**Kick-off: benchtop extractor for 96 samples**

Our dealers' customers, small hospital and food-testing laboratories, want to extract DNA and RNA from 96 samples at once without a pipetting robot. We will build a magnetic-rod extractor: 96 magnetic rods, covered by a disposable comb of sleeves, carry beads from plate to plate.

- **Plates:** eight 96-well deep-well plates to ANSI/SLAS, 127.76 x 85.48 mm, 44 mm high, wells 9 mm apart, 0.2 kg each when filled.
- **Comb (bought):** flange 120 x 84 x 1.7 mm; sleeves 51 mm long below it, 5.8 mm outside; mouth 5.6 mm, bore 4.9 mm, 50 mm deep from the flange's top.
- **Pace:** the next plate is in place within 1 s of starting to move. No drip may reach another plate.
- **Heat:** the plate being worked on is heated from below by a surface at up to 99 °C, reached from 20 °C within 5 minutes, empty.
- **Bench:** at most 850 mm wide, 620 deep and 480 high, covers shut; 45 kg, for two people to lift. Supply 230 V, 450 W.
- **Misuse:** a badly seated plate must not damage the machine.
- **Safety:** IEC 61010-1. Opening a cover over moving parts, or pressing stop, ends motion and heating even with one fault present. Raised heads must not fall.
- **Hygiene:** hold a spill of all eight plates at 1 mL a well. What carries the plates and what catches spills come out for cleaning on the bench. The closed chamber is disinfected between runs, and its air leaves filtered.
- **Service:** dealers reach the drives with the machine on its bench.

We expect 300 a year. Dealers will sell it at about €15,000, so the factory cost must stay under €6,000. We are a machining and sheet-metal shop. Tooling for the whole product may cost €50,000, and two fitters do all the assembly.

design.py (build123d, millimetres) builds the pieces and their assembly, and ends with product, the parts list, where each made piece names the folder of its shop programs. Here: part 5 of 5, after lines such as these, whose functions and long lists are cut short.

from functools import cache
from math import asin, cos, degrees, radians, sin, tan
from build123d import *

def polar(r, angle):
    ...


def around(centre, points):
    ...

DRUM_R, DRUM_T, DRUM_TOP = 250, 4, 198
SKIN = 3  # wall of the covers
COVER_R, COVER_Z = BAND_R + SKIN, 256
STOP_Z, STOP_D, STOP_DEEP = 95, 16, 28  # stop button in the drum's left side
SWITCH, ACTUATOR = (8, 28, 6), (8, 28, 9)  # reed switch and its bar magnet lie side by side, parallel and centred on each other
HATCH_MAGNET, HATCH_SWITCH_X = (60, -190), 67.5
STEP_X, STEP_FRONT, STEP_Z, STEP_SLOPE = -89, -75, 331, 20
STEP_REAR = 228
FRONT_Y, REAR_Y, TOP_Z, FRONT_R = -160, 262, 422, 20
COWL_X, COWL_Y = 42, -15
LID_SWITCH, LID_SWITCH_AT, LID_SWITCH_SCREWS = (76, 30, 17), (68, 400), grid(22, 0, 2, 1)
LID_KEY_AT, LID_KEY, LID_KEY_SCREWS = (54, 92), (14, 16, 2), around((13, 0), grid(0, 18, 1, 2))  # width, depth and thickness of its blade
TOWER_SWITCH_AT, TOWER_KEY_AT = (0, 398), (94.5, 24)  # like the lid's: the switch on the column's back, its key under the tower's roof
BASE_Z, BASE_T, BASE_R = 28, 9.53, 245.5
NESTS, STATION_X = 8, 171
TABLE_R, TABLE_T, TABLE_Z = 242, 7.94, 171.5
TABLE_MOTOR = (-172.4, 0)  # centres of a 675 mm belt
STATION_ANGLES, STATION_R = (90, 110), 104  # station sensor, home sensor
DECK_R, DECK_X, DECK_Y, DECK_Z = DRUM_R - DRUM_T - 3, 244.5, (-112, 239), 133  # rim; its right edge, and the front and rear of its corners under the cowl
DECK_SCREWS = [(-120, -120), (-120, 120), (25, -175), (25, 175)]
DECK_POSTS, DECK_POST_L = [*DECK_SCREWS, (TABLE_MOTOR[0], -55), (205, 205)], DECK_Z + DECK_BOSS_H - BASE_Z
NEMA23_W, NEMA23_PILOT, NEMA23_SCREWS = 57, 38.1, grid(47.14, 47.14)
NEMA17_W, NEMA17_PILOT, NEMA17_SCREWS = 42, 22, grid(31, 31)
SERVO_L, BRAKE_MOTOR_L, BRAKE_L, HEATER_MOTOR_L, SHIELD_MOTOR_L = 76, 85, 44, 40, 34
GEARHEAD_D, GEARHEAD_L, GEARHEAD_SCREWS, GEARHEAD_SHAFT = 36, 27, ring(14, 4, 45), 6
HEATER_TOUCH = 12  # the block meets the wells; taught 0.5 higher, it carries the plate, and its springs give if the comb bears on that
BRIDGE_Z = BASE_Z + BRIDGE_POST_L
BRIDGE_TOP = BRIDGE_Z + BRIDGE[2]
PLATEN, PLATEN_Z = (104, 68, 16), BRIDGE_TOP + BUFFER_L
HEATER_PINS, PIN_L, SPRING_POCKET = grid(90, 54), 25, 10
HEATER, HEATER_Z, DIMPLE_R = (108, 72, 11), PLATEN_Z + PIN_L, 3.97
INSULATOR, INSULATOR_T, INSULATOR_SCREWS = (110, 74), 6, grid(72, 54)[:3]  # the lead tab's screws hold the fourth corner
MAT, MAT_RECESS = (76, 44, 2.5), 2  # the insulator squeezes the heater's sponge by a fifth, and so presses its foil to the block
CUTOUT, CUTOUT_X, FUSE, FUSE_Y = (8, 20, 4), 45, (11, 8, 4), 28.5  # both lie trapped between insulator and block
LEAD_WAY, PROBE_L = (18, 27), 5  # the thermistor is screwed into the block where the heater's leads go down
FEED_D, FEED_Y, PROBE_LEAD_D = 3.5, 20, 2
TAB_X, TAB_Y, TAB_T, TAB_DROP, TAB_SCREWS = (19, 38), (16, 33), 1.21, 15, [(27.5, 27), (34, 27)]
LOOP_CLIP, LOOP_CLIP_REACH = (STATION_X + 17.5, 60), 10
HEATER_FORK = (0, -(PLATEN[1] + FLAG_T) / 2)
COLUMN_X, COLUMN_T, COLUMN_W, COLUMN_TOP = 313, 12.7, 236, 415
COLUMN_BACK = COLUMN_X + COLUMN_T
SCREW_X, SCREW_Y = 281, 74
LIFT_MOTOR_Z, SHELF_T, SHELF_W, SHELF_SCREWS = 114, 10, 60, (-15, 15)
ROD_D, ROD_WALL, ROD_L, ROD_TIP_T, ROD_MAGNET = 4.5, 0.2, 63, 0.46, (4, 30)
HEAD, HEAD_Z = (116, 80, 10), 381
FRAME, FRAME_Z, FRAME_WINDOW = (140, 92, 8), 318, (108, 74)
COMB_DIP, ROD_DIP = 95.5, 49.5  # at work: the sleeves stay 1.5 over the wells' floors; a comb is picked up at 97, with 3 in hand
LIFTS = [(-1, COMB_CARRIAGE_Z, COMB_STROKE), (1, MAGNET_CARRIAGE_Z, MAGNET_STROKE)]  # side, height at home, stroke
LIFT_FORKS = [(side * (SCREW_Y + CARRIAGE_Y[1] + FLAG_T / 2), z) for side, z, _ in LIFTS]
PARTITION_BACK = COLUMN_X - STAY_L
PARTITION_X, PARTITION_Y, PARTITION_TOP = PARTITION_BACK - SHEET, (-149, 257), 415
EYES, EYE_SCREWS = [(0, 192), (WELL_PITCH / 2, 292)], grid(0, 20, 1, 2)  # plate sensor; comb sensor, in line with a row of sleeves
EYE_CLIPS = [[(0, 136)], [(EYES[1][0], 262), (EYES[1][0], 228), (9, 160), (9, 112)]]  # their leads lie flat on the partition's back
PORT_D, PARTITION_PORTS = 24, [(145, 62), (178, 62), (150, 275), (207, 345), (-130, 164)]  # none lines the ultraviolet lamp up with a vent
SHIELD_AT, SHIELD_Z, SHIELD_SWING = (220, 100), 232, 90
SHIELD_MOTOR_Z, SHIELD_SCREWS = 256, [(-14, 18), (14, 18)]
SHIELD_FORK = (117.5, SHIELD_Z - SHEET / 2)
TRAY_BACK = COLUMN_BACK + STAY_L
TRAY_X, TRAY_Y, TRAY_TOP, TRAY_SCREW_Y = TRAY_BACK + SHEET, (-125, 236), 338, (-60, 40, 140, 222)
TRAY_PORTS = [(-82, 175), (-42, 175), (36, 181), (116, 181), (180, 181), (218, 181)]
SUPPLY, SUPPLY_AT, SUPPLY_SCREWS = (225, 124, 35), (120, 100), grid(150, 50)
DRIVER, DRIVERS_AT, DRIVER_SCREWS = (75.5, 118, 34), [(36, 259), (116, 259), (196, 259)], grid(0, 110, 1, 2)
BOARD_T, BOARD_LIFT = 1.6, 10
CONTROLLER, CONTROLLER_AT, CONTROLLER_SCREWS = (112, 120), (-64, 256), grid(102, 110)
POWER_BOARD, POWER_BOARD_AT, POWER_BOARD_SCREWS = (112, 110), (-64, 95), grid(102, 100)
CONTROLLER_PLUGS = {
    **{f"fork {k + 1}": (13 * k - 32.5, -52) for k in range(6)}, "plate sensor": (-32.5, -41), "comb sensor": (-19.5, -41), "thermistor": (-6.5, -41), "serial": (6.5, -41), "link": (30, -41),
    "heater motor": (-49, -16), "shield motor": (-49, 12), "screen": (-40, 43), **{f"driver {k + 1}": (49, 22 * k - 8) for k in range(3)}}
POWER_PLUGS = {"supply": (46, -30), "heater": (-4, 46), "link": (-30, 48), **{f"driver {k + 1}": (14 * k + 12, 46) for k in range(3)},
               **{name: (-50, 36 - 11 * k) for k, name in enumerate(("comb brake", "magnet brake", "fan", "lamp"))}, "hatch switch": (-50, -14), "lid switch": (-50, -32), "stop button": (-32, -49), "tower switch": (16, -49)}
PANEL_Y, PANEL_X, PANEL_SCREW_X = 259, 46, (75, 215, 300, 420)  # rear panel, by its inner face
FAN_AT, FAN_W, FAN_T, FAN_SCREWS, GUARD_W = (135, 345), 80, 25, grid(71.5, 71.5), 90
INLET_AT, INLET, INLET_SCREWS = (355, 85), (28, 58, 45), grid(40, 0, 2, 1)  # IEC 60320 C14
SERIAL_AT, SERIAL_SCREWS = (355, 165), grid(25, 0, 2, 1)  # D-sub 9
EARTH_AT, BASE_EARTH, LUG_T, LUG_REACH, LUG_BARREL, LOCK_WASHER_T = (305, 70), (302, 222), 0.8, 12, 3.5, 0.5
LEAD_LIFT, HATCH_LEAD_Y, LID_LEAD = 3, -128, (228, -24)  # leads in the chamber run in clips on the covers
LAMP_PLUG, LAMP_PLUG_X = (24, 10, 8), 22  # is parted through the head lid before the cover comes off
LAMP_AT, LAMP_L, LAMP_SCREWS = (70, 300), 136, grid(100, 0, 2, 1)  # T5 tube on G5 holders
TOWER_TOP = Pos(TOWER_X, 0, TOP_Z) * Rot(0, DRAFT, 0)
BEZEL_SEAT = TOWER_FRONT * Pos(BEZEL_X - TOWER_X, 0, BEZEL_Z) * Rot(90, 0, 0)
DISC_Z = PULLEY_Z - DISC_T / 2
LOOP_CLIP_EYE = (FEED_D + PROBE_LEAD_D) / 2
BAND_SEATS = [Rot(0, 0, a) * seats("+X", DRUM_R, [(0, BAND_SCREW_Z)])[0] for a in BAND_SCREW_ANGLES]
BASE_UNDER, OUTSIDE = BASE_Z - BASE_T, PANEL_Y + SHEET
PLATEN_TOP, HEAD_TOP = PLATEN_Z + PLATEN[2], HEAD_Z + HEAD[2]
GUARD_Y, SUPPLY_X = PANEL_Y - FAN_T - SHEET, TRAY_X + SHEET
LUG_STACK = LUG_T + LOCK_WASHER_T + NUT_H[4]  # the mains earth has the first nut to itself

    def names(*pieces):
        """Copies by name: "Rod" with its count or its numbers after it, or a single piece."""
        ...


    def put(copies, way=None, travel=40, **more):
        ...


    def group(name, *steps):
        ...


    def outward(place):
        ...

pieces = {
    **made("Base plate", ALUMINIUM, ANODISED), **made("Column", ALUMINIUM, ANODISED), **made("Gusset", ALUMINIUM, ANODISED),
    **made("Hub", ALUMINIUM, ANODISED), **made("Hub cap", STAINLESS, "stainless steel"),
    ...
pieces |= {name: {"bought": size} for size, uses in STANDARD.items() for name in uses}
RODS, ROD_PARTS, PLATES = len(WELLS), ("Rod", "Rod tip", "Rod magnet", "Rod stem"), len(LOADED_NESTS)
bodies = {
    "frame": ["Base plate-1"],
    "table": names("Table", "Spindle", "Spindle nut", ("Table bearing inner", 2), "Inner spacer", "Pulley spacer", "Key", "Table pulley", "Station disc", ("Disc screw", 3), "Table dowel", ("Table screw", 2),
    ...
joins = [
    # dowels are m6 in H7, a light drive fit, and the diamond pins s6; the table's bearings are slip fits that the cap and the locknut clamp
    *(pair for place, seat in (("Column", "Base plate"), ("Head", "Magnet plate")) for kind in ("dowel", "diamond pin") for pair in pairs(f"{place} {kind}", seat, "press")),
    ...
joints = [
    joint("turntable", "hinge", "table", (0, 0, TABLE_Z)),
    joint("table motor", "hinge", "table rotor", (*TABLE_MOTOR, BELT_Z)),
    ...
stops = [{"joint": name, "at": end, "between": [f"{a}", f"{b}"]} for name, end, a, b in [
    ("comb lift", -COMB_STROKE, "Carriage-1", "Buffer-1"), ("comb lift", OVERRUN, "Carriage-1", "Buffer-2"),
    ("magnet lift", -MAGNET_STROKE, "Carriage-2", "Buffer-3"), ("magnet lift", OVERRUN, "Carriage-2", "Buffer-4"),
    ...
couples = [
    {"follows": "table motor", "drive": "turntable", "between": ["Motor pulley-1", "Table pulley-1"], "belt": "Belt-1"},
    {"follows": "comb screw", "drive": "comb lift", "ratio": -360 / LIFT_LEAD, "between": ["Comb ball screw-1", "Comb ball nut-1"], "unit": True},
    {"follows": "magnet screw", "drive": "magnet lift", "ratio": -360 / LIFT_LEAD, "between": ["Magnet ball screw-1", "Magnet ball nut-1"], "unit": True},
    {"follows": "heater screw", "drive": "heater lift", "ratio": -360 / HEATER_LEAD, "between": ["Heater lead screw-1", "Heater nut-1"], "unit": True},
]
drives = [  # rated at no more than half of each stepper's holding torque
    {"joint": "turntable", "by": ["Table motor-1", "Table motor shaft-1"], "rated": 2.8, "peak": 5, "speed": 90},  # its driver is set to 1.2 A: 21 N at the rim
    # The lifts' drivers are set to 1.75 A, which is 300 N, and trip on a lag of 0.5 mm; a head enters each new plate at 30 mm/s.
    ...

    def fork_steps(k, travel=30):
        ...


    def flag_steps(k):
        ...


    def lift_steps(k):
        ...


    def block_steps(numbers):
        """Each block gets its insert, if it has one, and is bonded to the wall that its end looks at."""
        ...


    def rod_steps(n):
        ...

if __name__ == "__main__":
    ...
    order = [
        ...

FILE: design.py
        group("heater", put(["Heater block-1"]), put(["Block thermistor-1"], "-Z"), put(names("Heater mat", "Thermal cut-out", "Thermal fuse"), "-Z"), put(["Heater insulator-1"], "-Z"), put(names(("Insulator screw", 3)), "-Z"),
              put(["Lead tab-1"], "-Z"), put(names(("Lead tab screw", 2)), "-Z"), put(["Cable tie-1"], in_place="tied")),
        group("heater lift", put(["Heater bridge-1"]), put(names(("Ball bush", 2), ("Buffer", [5])), "+Z"), put(names(("Bush screw", 4)), "+Z"), *fork_steps(2),
              put(names("Heater motor", "Heater lead screw", "Heater nut"), "-Z", 80), put(names(("Heater motor screw", 4)), "+Z"),
              group("platen", put(["Heater platen-1"]), put(names(("Guide shaft", 2)), "-Z"), put(names(("Guide top screw", 2)), "+Z"), *flag_steps(2)),
              put(["@platen"], "+Z", 90), put(names(("Heater nut screw", 2)), "+Z"), put(names(("Stop washer", 2)), "-Z"), put(names(("Stop washer screw", 2)), "-Z"),
              put(names(("Heater spring", 4)), "+Z"), put(["@heater"], "+Z"), put(names(("Heater pin", 4)), "-Z", 80)),
        put(names(("Bridge post", 4)), "+Z"), put(["@heater lift"], "+Z", 120), put(names(("Bridge screw", 4)), "+Z"),
        group("column", put(["Column-1"]), put(names(("Rail dowel", 4)), "-X", 20), *fork_steps(3), *fork_steps(4), put(names(("Buffer", 4)), "-X", 20), put(["Tower switch-1"], "+X"), put(names(("Tower switch screw", 2)), "-X"), *lift_steps(0), *lift_steps(1),
              put(names(("Gusset", 2)), "+X"), put(names(("Gusset side screw", 4)), "-X"), put(names(("Stay", 2)), "-X"), put(names(("Stay", [3, 4])), "+X")),
        put(["@column"], "+Z", 200), put(names(("Column screw", 3), ("Gusset foot screw", 4)), "-Z"),
        put(names(("Deck post", len(DECK_POSTS)), ("Table rest", 2)), "+Z"), put(names(("Rest screw", 2)), "-Z"),
        group("drum", put(["Drum wall-1"]), put(["Drum rim-1"], "+Z", 60), *(put([f"Band insert-{k + 1}"], outward(seat), 15) for k, seat in enumerate(BAND_SEATS)),
              put(names(("Drum block", 5)), "-Z"), put(names(("Block insert", 5)), "-Z"), put(["Stop button-1"], "-X"), put(["Stop button nut-1"], "+X")),
        put(["@drum"], "+Z", 420), put(names(("Cover base screw", 5)), "-Z"),
        group("shield", put(["Shield bracket-1"]), put(names(("Clinch nut M3", [9, 10])), "-X", 15), put(names("Shield motor", "Shield motor shaft"), "+Z", 60), put(names(("Shield motor screw", 4)), "-Z"), put(["Shield hub-1"], "-Z"), put(["Shield set screw-1"], "-X"),
              put(["Shield arm-1"], "-Z"), put(names(("Drip pan screw", 2)), "-Z")),
        group("partition", put(["Partition-1"]), put(["Clinch nut M4-11"], "+Z", 15), put(names(("Clinch nut M3", 2), ("Presence sensor", 2), ("Cable clip", range(8, 13))), "+X"), put(names(("Presence sensor screw", 4), ("Cable bush", 5)), "-X"), *fork_steps(5),
              put(["@shield"], "-X", 60), put(names(("Shield bracket screw", 2)), "+X")),
        put(["@partition"], "+Z", 400), put(names(("Panel foot screw", 2)), "+Z"), put(["Panel base screw-5"], "-Z"), put(names(("Stay screw", 2)), "-X"),
        group("comb frame", put(["Comb frame-1"]), put(["Comb plunger-1"], "+X", 15), put(["Comb plunger-2"], "-X", 15)),
        put(["@comb frame"], path=[[0, 0, -7], [-80, 0, 0]]), put(names(("Comb frame screw", 2)), "-Z"), put(["Tip comb-1"], "-Z", 20),
        group("head", put(["Magnet plate-1"]), *(step for n in range(1, RODS + 1) for step in rod_steps(n)), put(names("Head dowel", "Head diamond pin"), "+Z"), put(["Magnet arm-1"], "+Z"), put(names(("Head screw", 4)), "+Z")),
        put(["@head"], "+Z", 110), put(names(("Magnet arm screw", 2)), "+Z"),
        group("electrics", put(["Electrics tray-1"]), put(names(("Clinch nut M4", 6), ("Clinch nut M4", range(12, 15)), ("Board standoff", 8), ("Cable bush", range(6, 12))), "-X"),
              put(names(("Motor driver", 3), "Controller board", "Power board"), "+X"), put(names(("Driver screw", 6), ("Board screw", 8)), "+X")),
        put(["@electrics"], "+X", 120), put(names(("Panel foot screw", range(3, 7))), "+Z"), put(names(("Stay screw", [3, 4])), "+X"),
        group("guard", put(["Fan guard-1"]), put(names(("Clinch nut M4", range(19, 23))), "-Y", 15)),
        group("rear", put(["Rear panel-1"]), put(names(("Clinch nut M4", range(7, 11))), "+Z", 15), put(names(("Clinch nut M3", [3, 4]), ("Clinch nut M4", range(15, 19)), "Serial socket"), "-Y"),
              put(["Earth stud-1"], "+Y"), *(put([f"Earth {part}-{n}"], "-Y") for n in (1, 2) for part in ("lug", "lock washer", "nut")), put(["Fan-1"], "-Y"), put(["@guard"], "-Y"),
              put(["Mains inlet-1"], "+Y", 60), put(names(("Fan screw", 4), ("Inlet screw", 2), ("Serial socket screw", 2)), "+Y", 60)),
        put(["@rear"], "+Y", 80), put(names(("Panel base screw", 4)), "-Z"),
        group("cowl", put(["Cheek-1"]), put(["Cowl wall-1"], "-X", 160), *block_steps(range(1, 5)), put(["Corner top-1"], "-X", 160), put(["Corner band-1"], "-Z", 260),
              put(names("Interlock switch", ("Cable clip", [1, 2, 5, 6, 7])), "-Z"), put(["Lid switch-1"], "+X"), put(names(("Lid switch screw", 2)), "-X"),
              group("lid", put(["Head lid-1"]), put(["Lid key-1"], "-Z"), put(names(("Lid key screw", 2)), "+Z"), put(names(("Lid key nut", 2)), "-Z")), put(["@lid"], "+Z"),
              put(names(("Lid hinge fixed leaf", 2), ("Lid hinge moving leaf", 2)), "+Z"), put(names(("Lid hinge screw", 8)), "+Z"), put(names(("Lid hinge nut", 8)), "-Z")),
        put(["@cowl"], "+Z", 420), put(["Cheek washer-1"], "+Z"), put(["Cheek screw-1"], "+Z"), put(["Cover panel screw-1"], "+X"), put(names(("Cover panel screw", [2, 3])), "+Y"),
        # supply and tower come off again with the machine on its bench, and lay both lifts open
        group("supply", put(["Power supply-1"]), put(["Supply carrier-1"], "-X"), put(names(("Supply screw", 4)), "-X")),
        put(["@supply"], "+X", 80), put(names(("Carrier screw", 3)), "+X"),
        group("screen", put(["Bezel-1"]), put(names(("Bezel insert", 4)), list(-Plane(BEZEL_SEAT).z_dir)), put(["Touchscreen-1"], list(-Plane(BEZEL_SEAT).z_dir))),
        group("tower", put(["Tower shell-1"]), put(["Tower key-1"], list(-Plane(TOWER_TOP).z_dir)), put(names(("Tower key screw", 2)), outward(TOWER_TOP)), put(names(("Tower key nut", 2)), list(-Plane(TOWER_TOP).z_dir)), *block_steps(range(5, 14)), put(names(("Door ledge", 2)), "-X"), put(["@screen"], outward(BEZEL_SEAT)), put(names(("Bezel screw", 4)), list(-Plane(BEZEL_SEAT).z_dir))),
        put(["@tower"], path=[[0, 0, LID_KEY[1]], [250, 0, 0]]), put(names(("Tower screw", 2)), "+X"), put(names(("Cover panel screw", [4, 5])), "+Y"),
        put(["Service door-1"], "+X"), put(names(("Door screw", 4)), "+X"),
        # what follows comes out again for cleaning and service, with the machine on its bench and cowl and tower in place
        put(["Air filter-1"], "+Y"), put(names(("Filter screw", 4)), "+Y"),
        put(["Spill deck-1"], path=[[0, 0, DRUM_TOP + 2 - DECK_Z], [-520, 0, 0]]), *(put(names((part, len(DECK_SCREWS))), "+Z") for part in ("Deck washer", "Deck screw")),
        put(["Heater skirt-1"], path=[[0, 0, 60], [-500, 0, 0]]),
        group("table", put(["Table-1"]), put(names(("Nest clip", NESTS)), "+Z"), put(names(("Clip screw", NESTS)), "+Z")),
        put(["@table"], path=[[0, 0, 36], [-520, 0, 0]]), put(names(("Table screw", 2)), "+Z"),
        put(["Deep-well plate-2"], path=[[0, 0, 19], [-130, 0, 0], [0, 0, 15], [-400, 0, 0]]), *(put([f"Deep-well plate-{n}"], path=[[0, 0, 34], [-520, 0, 0]]) for n in (1, 6, 5, 4, 3)),
        put(["Drip pan-1"], path=[[0, 0, 10], [-450, 0, 0]]),
        group("cover", put(["Cover top-1"]), put(names("Cover band", "Cover rib"), "-Z"), put(["Step roof-1"], "+Z"), put(["Lamp fitting-1"], "+X"), put(names(("Lamp screw", 2)), "-X"), put(["UV lamp-1"], "+X"),
              put(["Step front-1"], "-Y"), put(["Hatch stop-1"], "-Y"), put(["Slot baffle-1"], "+Y", 15),
              put(names(("Hatch hinge fixed leaf", 2), ("Hatch hinge moving leaf", 2)), "-Y"), put(names(("Hatch wall screw", 4)), "-Y"), put(names(("Hatch wall nut", 4)), "+Y"),
              put(["Step rear-1"], "+Y"), put(names(("Cable clip", [3, 4]), "Lamp connector"), "-Y", 15)),
        put(["@cover"], "-X", 400), *(put([f"Band screw-{k + 1}"], outward(seat), 15) for k, seat in enumerate(BAND_SEATS)),
        group("hatch", put(["Hatch-1"]), put(names("Hatch pane", ("Hatch insert", 4)), "+Z"), put(["Switch magnet-1"], "-Z")),
        put(["@hatch"], "-Y", 200), put(names(("Hatch leaf screw", 4)), "+Z"),
    ]

    BLACK, GREY, RED, BROWN, BLUE, EARTH, SILICONE = "black rubber", "grey rubber", "red rubber", "brown rubber", "blue rubber", "#9acd32 rubber", "white rubber"
    BEND = 3.4  # radius of a cable's bends, in diameters
    DUCT, LANE, BOARD_FACE, DRIVER_FACE, TERMINALS = 374, 440, TRAY_BACK + BOARD_LIFT + BOARD_T, TRAY_X + DRIVER[2], (SUPPLY_X + 18, SUPPLY_AT[0] + SUPPLY[0] / 2 - 8)
    MOTOR_PORT, DRUM_PORT, SHIELD_PORT, FAN_PORT, FRONT_PORT = PARTITION_PORTS
    POWER_PORT, CONTROL_PORT, *DRIVER_PORTS, MAINS_PORT = TRAY_PORTS
    to = dict

    def way(d, start, *moves, body="frame"):
        """The points of a cable that runs from corner to corner; each move names the coordinates that change."""
        corners = [Vector(start)]
        for move in moves:
            corners.append(Vector(*(move.get(axis, now) for axis, now in zip("xyz", corners[-1]))))
        runs = [(b - a).normalized() for a, b in zip(corners, corners[1:])]
        points = [(corners[0], runs[0])]
        for corner, before, after in zip(corners[1:], runs, runs[1:]):
            reach = BEND * d * tan(radians(before.get_angle(after)) / 2)
            points += [(corner - before * reach, before), (corner + after * reach, after)]
        return [[body, [round(v, 2) for v in point], [round(v, 3) for v in run]] for point, run in [*points, (corners[-1], runs[-1])]]

    def cable(d, finish, start, *moves, before=()):
        return {"d": d, "finish": finish, "through": [*before, *way(d, start, *moves)]}

    def twin(finishes, start, *moves):
        """Two single leads side by side; both end on the same faces."""
        first, last = next(iter(moves[0])), next(iter(moves[-1]))
        shifted = lambda move, by, but=None: {axis: value + by * (axis != but) * (1 if axis != "y" else -1) for axis, value in move.items()}
        return [cable(1.5, finish, tuple(shifted(dict(zip("xyz", start)), by, first).values()), *(shifted(move, by) for move in moves[:-1]), shifted(moves[-1], by, last)) for finish, by in zip(finishes, (-0.6, 0.6))]

    def plug(name, power=False):
        (y, z), = around(POWER_BOARD_AT, [POWER_PLUGS[name]]) if power else around(CONTROLLER_AT, [CONTROLLER_PLUGS[name]])
        return BOARD_FACE, y, z

    def into(name, power=False):
        x, y, z = plug(name, power)
        return to(y=y, z=z), to(x=x)

    def strand(k):
        """Where the k-th lead lies in a loom."""
        return Vector((k + k // 4) % 4 - 1.5, k % 4 - 1.5, k // 4 - 1) * 3.6

    def through(port, k):
        return to(y=port[0] + strand(k).Y, z=port[1] + strand(k).Z)

    def loom(k, name, level, power=False):
        """Behind the tray to this level, along it, and through the bush to a plug on one of the boards."""
        lie, (y, z) = strand(k), POWER_PORT if power else CONTROL_PORT
        along = (to(z=level + lie.Z), to(y=y + lie.Y), to(z=z + lie.Z)) if level else (to(y=y + lie.Y, z=z + lie.Z),)
        return to(x=DUCT + lie.X), *along, to(x=LANE + lie.X), *into(name, power)

    def to_driver(k, side):
        """From behind the tray to a driver: the motor (side -1) to its lower plug, the encoder (+1) to the upper one."""
        y, z = DRIVER_PORTS[k]
        return to(y=y + 4 * side, z=z), to(x=LANE + 6), to(y=DRIVERS_AT[k][0] + 12 * side, z=DRIVERS_AT[k][1] + 34 * side), to(x=DRIVER_FACE)

    def to_supply(z, lane=LANE - 10):
        return to(x=lane), to(y=TERMINALS[1], z=z), to(x=TERMINALS[0])

    def from_inlet(finish, x, side, z):
        return cable(2.5, finish, (x, INLET_BACK, 100), to(y=INLET_BACK - 16), to(y=MAINS_PORT[0] + 2 * side, z=MAINS_PORT[1] + 2 * side), *to_supply(z, LANE - 10 + 2 * side))

    def in_drum(k):
        return to(y=DRUM_PORT[0] + strand(k).Y, z=DRUM_PORT[1] + strand(k).Z)

    def heater_loop(d, y, z, k):
        """Down the heater's tab, round in a service loop that takes up the lift's stroke, and through the clip on the base."""
        tied, clipped = STATION_X + TAB_X[0] - d / 2, LOOP_CLIP[0] + (LOOP_CLIP_EYE - d / 2) * (1 - 2 * k)
        before = way(d, (tied, y, z), to(z=PLATEN_Z - 8 - 4 * k), to(y=LOOP_CLIP[1] + 10 - 4 * k), body="heater")
        return {"before": before}, ((clipped, LOOP_CLIP[1] + 10 - 4 * k, BASE_Z + LOOP_CLIP_EYE + 1), to(y=33 - 4 * k), to(x=232 + 5 * k))

    def from_eye(k, name):
        """From a sensor's lower end down the partition, clip by clip, and through the column."""
        (y, z), last = EYES[k], EYE_CLIPS[k][-1][0]
        jog = (to(z=EYE_CLIPS[k][1][1] - 10), to(y=last, z=EYES[0][1] + 17)) if last != y else ()
        return cable(3, BLACK, (PARTITION_BACK + LEAD_LIFT, y, z - 14), *jog, to(z=100), to(y=0, z=85 - 6 * k, x=PARTITION_BACK + LEAD_LIFT + 6), *loom(7 + k, name, 140))

    def to_mat(start, *moves):
        return {"d": 1.6, "finish": SILICONE, "through": way(1.6, (*start, HEATER_Z - MAT_RECESS / 2), *moves, body="heater")}

    INLET_BACK, BOND = OUTSIDE - INLET[2], (PANEL_Y - LUG_STACK - LUG_BARREL, EARTH_AT[1] + LUG_REACH)
    MOTOR_SIDE, CAP_SIDE = NEMA23_W / 2 + 5, NEMA23_W / 2 - 2
    (FEED_LOOP, FEED_WAY), (NTC_LOOP, NTC_WAY) = heater_loop(FEED_D, FEED_Y, HEATER_Z - MAT[2], 1), heater_loop(PROBE_LEAD_D, LEAD_WAY[1], HEATER_Z - PROBE_L, 0)
    LIFT_PLUG_Z, LAMP_LEAD_Y = LIFT_MOTOR_Z - BRAKE_MOTOR_L + BRAKE_L + 8, STEP_REAR - SKIN - LEAD_LIFT

    # Supply rails
    #   mains, 100-240 V 5 A: inlet with switch, fuse and filter -> power supply; earth: inlet -> stud in the rear panel -> supply and base plate
    #   24 V, 18.8 A: power supply -> power board, fuse F1 15 A -> controller, screen, fan and switches (2 A fuse), guard relay
    #   24 V switched, 10.2 A: relay K1 (16 A) and a soft-start transistor in series -> lift and table drivers (3 A fuse each), heater (6.3 A fuse), brakes, lamp and small motors (3 A fuse)
    #       Stop button and the switches of hatch, lid and tower lie in series in two channels: one feeds K1's coil, the other the transistor's gate.
    #       Any of them cuts table, lifts, shield, heater and lamp, and both brakes fall in. The table indexes only with the hatch shut, and finds its station again by its forks.
    #   5 V, 1 A: converter on the controller board
    #   the power board's two-pole plugs fit only their own sockets: supply 7.62 mm pitch, heater 5.08, drivers 3.81, lamp 3, brakes 2.5, fan 2
    # Drives and their leads
    #   comb motor 2 A and encoder -> driver 1; magnet motor 2 A and encoder -> driver 2; table motor and encoder -> driver 3 (5 A each); the controller's enable line frees all three and clears their alarms
    #   two brakes 0.25 A, heater mat 4.2 A (through its cut-out and thermal fuse), lamp 0.25 A -> transistors behind 12 V gate drivers on the power board; fan -> 24 V
    #   heater motor 1 A, shield motor 0.8 A -> the two A4988 modules on the controller board
    # Inputs of the controller board
    #   forks 1 to 6 (station, table home, heater down, comb up, magnets up, shield at either end), plate and comb sensors, the block's thermistor, drivers' alarms, screen, serial port
    #   both guard channels, K1's break contact and the switched rail: the controller won't start if any of them disagrees
    cables = [
        from_inlet(BROWN, INLET_AT[0] + 7, -1, 152), from_inlet(BLUE, INLET_AT[0] - 7, 1, 141),
        cable(2.5, EARTH, (INLET_AT[0], INLET_BACK, 66), to(y=INLET_BACK - 14), to(x=EARTH_AT[0] + 2, z=EARTH_AT[1] - LUG_REACH), to(y=PANEL_Y - LUG_BARREL)),
        cable(2.5, EARTH, (EARTH_AT[0] + 2, *BOND), to(y=MAINS_PORT[0] - 3), to(z=MAINS_PORT[1] + 4), *to_supply(130, LANE - 4)),
        cable(2.5, EARTH, (BASE_EARTH[0], *BOND), to(y=BASE_EARTH[1] - LUG_REACH), to(z=BASE_Z + LUG_BARREL)),
        *(cable(4, finish, (TERMINALS[0], TERMINALS[1], z), to(x=LANE - 6), to(y=plug("supply", True)[1], z=plug("supply", True)[2] + shift), to(x=BOARD_FACE + 12)) for finish, z, shift in ((RED, 70, -3.81), (BLACK, 84, 3.81))),
        cable(5, GREY, plug("link", True), to(x=LANE - 14), *into("link")),
        *(cable(4, RED, plug(f"driver {k + 1}", True), to(x=LANE + 13), to(y=y - 26, z=z - 34), to(x=DRIVER_FACE)) for k, (y, z) in enumerate(DRIVERS_AT)),
        *(cable(3.5, GREY, plug(f"driver {k + 1}"), to(x=LANE), to(y=y - 20, z=z + 34), to(x=DRIVER_FACE)) for k, (y, z) in enumerate(DRIVERS_AT)),

        cable(5, BLACK, (SCREW_X, MOTOR_SIDE - SCREW_Y, LIFT_PLUG_Z), to(y=-9), to(x=358), to(z=DRIVER_PORTS[0][1]), *to_driver(0, -1)),
        cable(4, GREY, (SCREW_X, CAP_SIDE - SCREW_Y, 70), to(y=-9), to(x=352), to(z=DRIVER_PORTS[0][1]), *to_driver(0, 1)),
        cable(5, BLACK, (SCREW_X, SCREW_Y - MOTOR_SIDE, LIFT_PLUG_Z), to(y=7), to(x=364), to(z=DRIVER_PORTS[1][1] - 8), *to_driver(1, -1)),
        cable(4, GREY, (SCREW_X, SCREW_Y - CAP_SIDE, 70), to(y=9), to(x=358), to(z=DRIVER_PORTS[1][1] + 8), *to_driver(1, 1)),
        cable(5, BLACK, (TABLE_MOTOR[0] + MOTOR_SIDE, 0, 58), to(x=-70), to(y=MOTOR_PORT[0] + 3, z=MOTOR_PORT[1]), to(x=350), *to_driver(2, -1)),
        cable(4, GREY, (TABLE_MOTOR[0] + CAP_SIDE, 0, 40), to(x=-76), to(y=MOTOR_PORT[0] - 3, z=MOTOR_PORT[1]), to(x=357), *to_driver(2, 1)),
        cable(3, RED, (SCREW_X - 10, CAP_SIDE - SCREW_Y, 56), to(y=-4, z=65), *loom(6, "comb brake", 112, True)),
        cable(3, RED, (SCREW_X - 10, SCREW_Y - CAP_SIDE, 56), to(y=4, z=65), *loom(0, "magnet brake", 112, True)),

        cable(3, BLACK, (STATION_X, NEMA17_W / 2 + 5, BRIDGE_Z - HEATER_MOTOR_L + 8), to(y=120), in_drum(0), *loom(0, "heater motor", 140)),
        cable(FEED_D, SILICONE, *FEED_WAY, in_drum(7), *loom(1, "heater", 112, True), **FEED_LOOP),
        cable(PROBE_LEAD_D, SILICONE, *NTC_WAY, in_drum(1), *loom(1, "thermistor", 140), **NTC_LOOP),
        *(to_mat((STATION_X + CUTOUT_X + side, CUTOUT[1] / 2), to(y=17.5 + side), to(x=STATION_X + MAT[0] / 2)) for side in (-1, 1)),
        *(to_mat((STATION_X + FUSE[0] / 2, FUSE_Y + side), to(x=STATION_X + 12 + side), to(y=MAT[1] / 2)) for side in (-1, 1)),
        *(cable(3, BLACK, (*polar(STATION_R - 2, angle), DISC_Z - 13), to(z=40 + 4 * k), to(x=60 + 4 * k), in_drum(2 + k), *loom(2 + k, f"fork {k + 1}", 140)) for k, angle in enumerate(STATION_ANGLES)),

        cable(3, BLACK, (STATION_X, HEATER_FORK[1] - 13, BRIDGE_TOP + 2), to(y=-64), to(z=46), to(x=228), in_drum(4), *loom(4, "fork 3", 140)),
        *(cable(3, BLACK, (COLUMN_X - 2, y + side * 13, z), to(y=side * 132), *loom(5 + k, f"fork {k + 4}", 262)) for k, ((side, _, _), (y, z)) in enumerate(zip(LIFTS, LIFT_FORKS))),
        from_eye(0, "plate sensor"), from_eye(1, "comb sensor"),
        cable(3, BLACK, (SHIELD_AT[0], SHIELD_AT[1] + NEMA17_W / 2 + 5, SHIELD_MOTOR_Z + GEARHEAD_L + SHIELD_MOTOR_L - 8), through(SHIELD_PORT, 11), *loom(11, "shield motor", 235)),
        cable(3, BLACK, (PARTITION_X - 7, SHIELD_FORK[0] + 4, SHIELD_FORK[1] + 4), to(x=PARTITION_X - 14, y=SHIELD_PORT[0] - 5), through(SHIELD_PORT, 0), *loom(10, "fork 6", 235)),
        cable(3, GREY, (SERIAL_AT[0], PANEL_Y - 14, SERIAL_AT[1]), to(y=196, z=156), *loom(9, "serial", 124)),
        cable(4, GREY, (402, -147, 278), to(y=-133), to(x=LANE), *into("screen")),

        *twin((RED, BLACK), (FAN_AT[0] + FAN_W / 2, PANEL_Y - 8, FAN_AT[1]), to(x=205), through(FAN_PORT, 7), *loom(2, "fan", 290, True)),
        *twin((RED, SILICONE), (STEP_X + SKIN + 10, LAMP_AT[0] + LAMP_L / 2 + 12, LAMP_AT[1]), to(y=LAMP_LEAD_Y), to(x=LAMP_PLUG_X - LAMP_PLUG[0] / 2)),
        *twin((RED, SILICONE), (LAMP_PLUG_X + LAMP_PLUG[0] / 2, LAMP_LEAD_Y, LAMP_AT[1]), to(x=205), through(FAN_PORT, 4), *loom(3, "lamp", 290, True)),
        cable(3, BLACK, (HATCH_SWITCH_X, HATCH_MAGNET[1] + SWITCH[1] / 2, COVER_Z - SKIN - LEAD_LIFT), to(y=HATCH_LEAD_Y), to(x=222), through(FRONT_PORT, 6), *loom(4, "hatch switch", 0, True)),
        cable(3, BLACK, (COWL_X + SKIN + LID_SWITCH[2] / 2, LID_SWITCH_AT[0] - LID_SWITCH[0] / 2, LID_SWITCH_AT[1]), to(y=2), to(x=80, y=LID_LEAD[1], z=TOP_Z - SKIN - LEAD_LIFT),
              to(x=LID_LEAD[0]), to(y=FRONT_PORT[0] + strand(4).Y), through(FRONT_PORT, 4), *loom(5, "lid switch", 0, True)),
        cable(3, BLACK, (STOP_DEEP - DRUM_R, 0, STOP_Z), to(x=-211), to(z=48), to(y=90), to(x=-90), to(y=156), to(x=50), in_drum(5), *loom(7, "stop button", 112, True)),
        cable(3, BLACK, (COLUMN_BACK + LID_SWITCH[2] / 2, TOWER_SWITCH_AT[0] - LID_SWITCH[0] / 2, TOWER_SWITCH_AT[1]), to(y=-56), *loom(9, "tower switch", 290, True)[:4], to(x=LANE + 9), *into("tower switch", True)),
    ]
    product = {
        "name": "Turntable nucleic acid extractor, 96 magnetic rods",
        "yearly": 300,
        "pieces": pieces, "bodies": bodies, "joins": joins, "joints": joints, "stops": stops, "couples": couples, "drives": drives, "cables": cables, "order": order,
        "springs": [{"copy": f"Heater spring-{k + 1}", "from": ["heater carriage", [STATION_X + x, y, PLATEN_TOP - SPRING_POCKET]], "to": ["heater", [STATION_X + x, y, HEATER_Z - INSULATOR_T]]} for k, (x, y) in enumerate(HEATER_PINS)],
        "tools": [{"on": "Table-1", "at": [0, 0, TABLE_Z], "payload_kg": 1.6}, {"on": "Comb frame-1", "at": [STATION_X, 0, FRAME_Z], "payload_kg": 0.1}, {"on": "Magnet plate-1", "at": [STATION_X, 0, HEAD_Z - ROD_L], "payload_kg": 0.02}],
        "show": [
            {"move": {"hatch": 85, "head lid": 175}, "seconds": 0.6}, {"move": {"turntable": 90}, "seconds": 0.8},
            {"move": {"comb lift": -COMB_DIP, "heater lift": HEATER_TOUCH}, "seconds": 0.7},
            *({"move": {"comb lift": lift - COMB_DIP}, "seconds": 0.2} for lift in (20, 0, 20, 0)),
            {"move": {"magnet lift": -COMB_DIP - ROD_DIP}, "seconds": 0.8}, {"move": {"magnet lift": -ROD_DIP, "comb lift": 0, "heater lift": 0}, "seconds": 0.8},
            {"move": {"drip shield": SHIELD_SWING}, "seconds": 0.4}, {"move": {"turntable": 135}, "seconds": 0.6}, {"move": {"drip shield": 0, "magnet lift": 0}, "seconds": 0.5},
            {"move": {"hatch": 0, "head lid": 0}, "seconds": 0.5},
        ],
        "spec": {
            "size": [736, 548, 430],
            "grams": 40000,
            "volts": 230, "watts": 450, "hot": {"Heater block-1": 99, "Heater mat-1": 120},
        },
    }
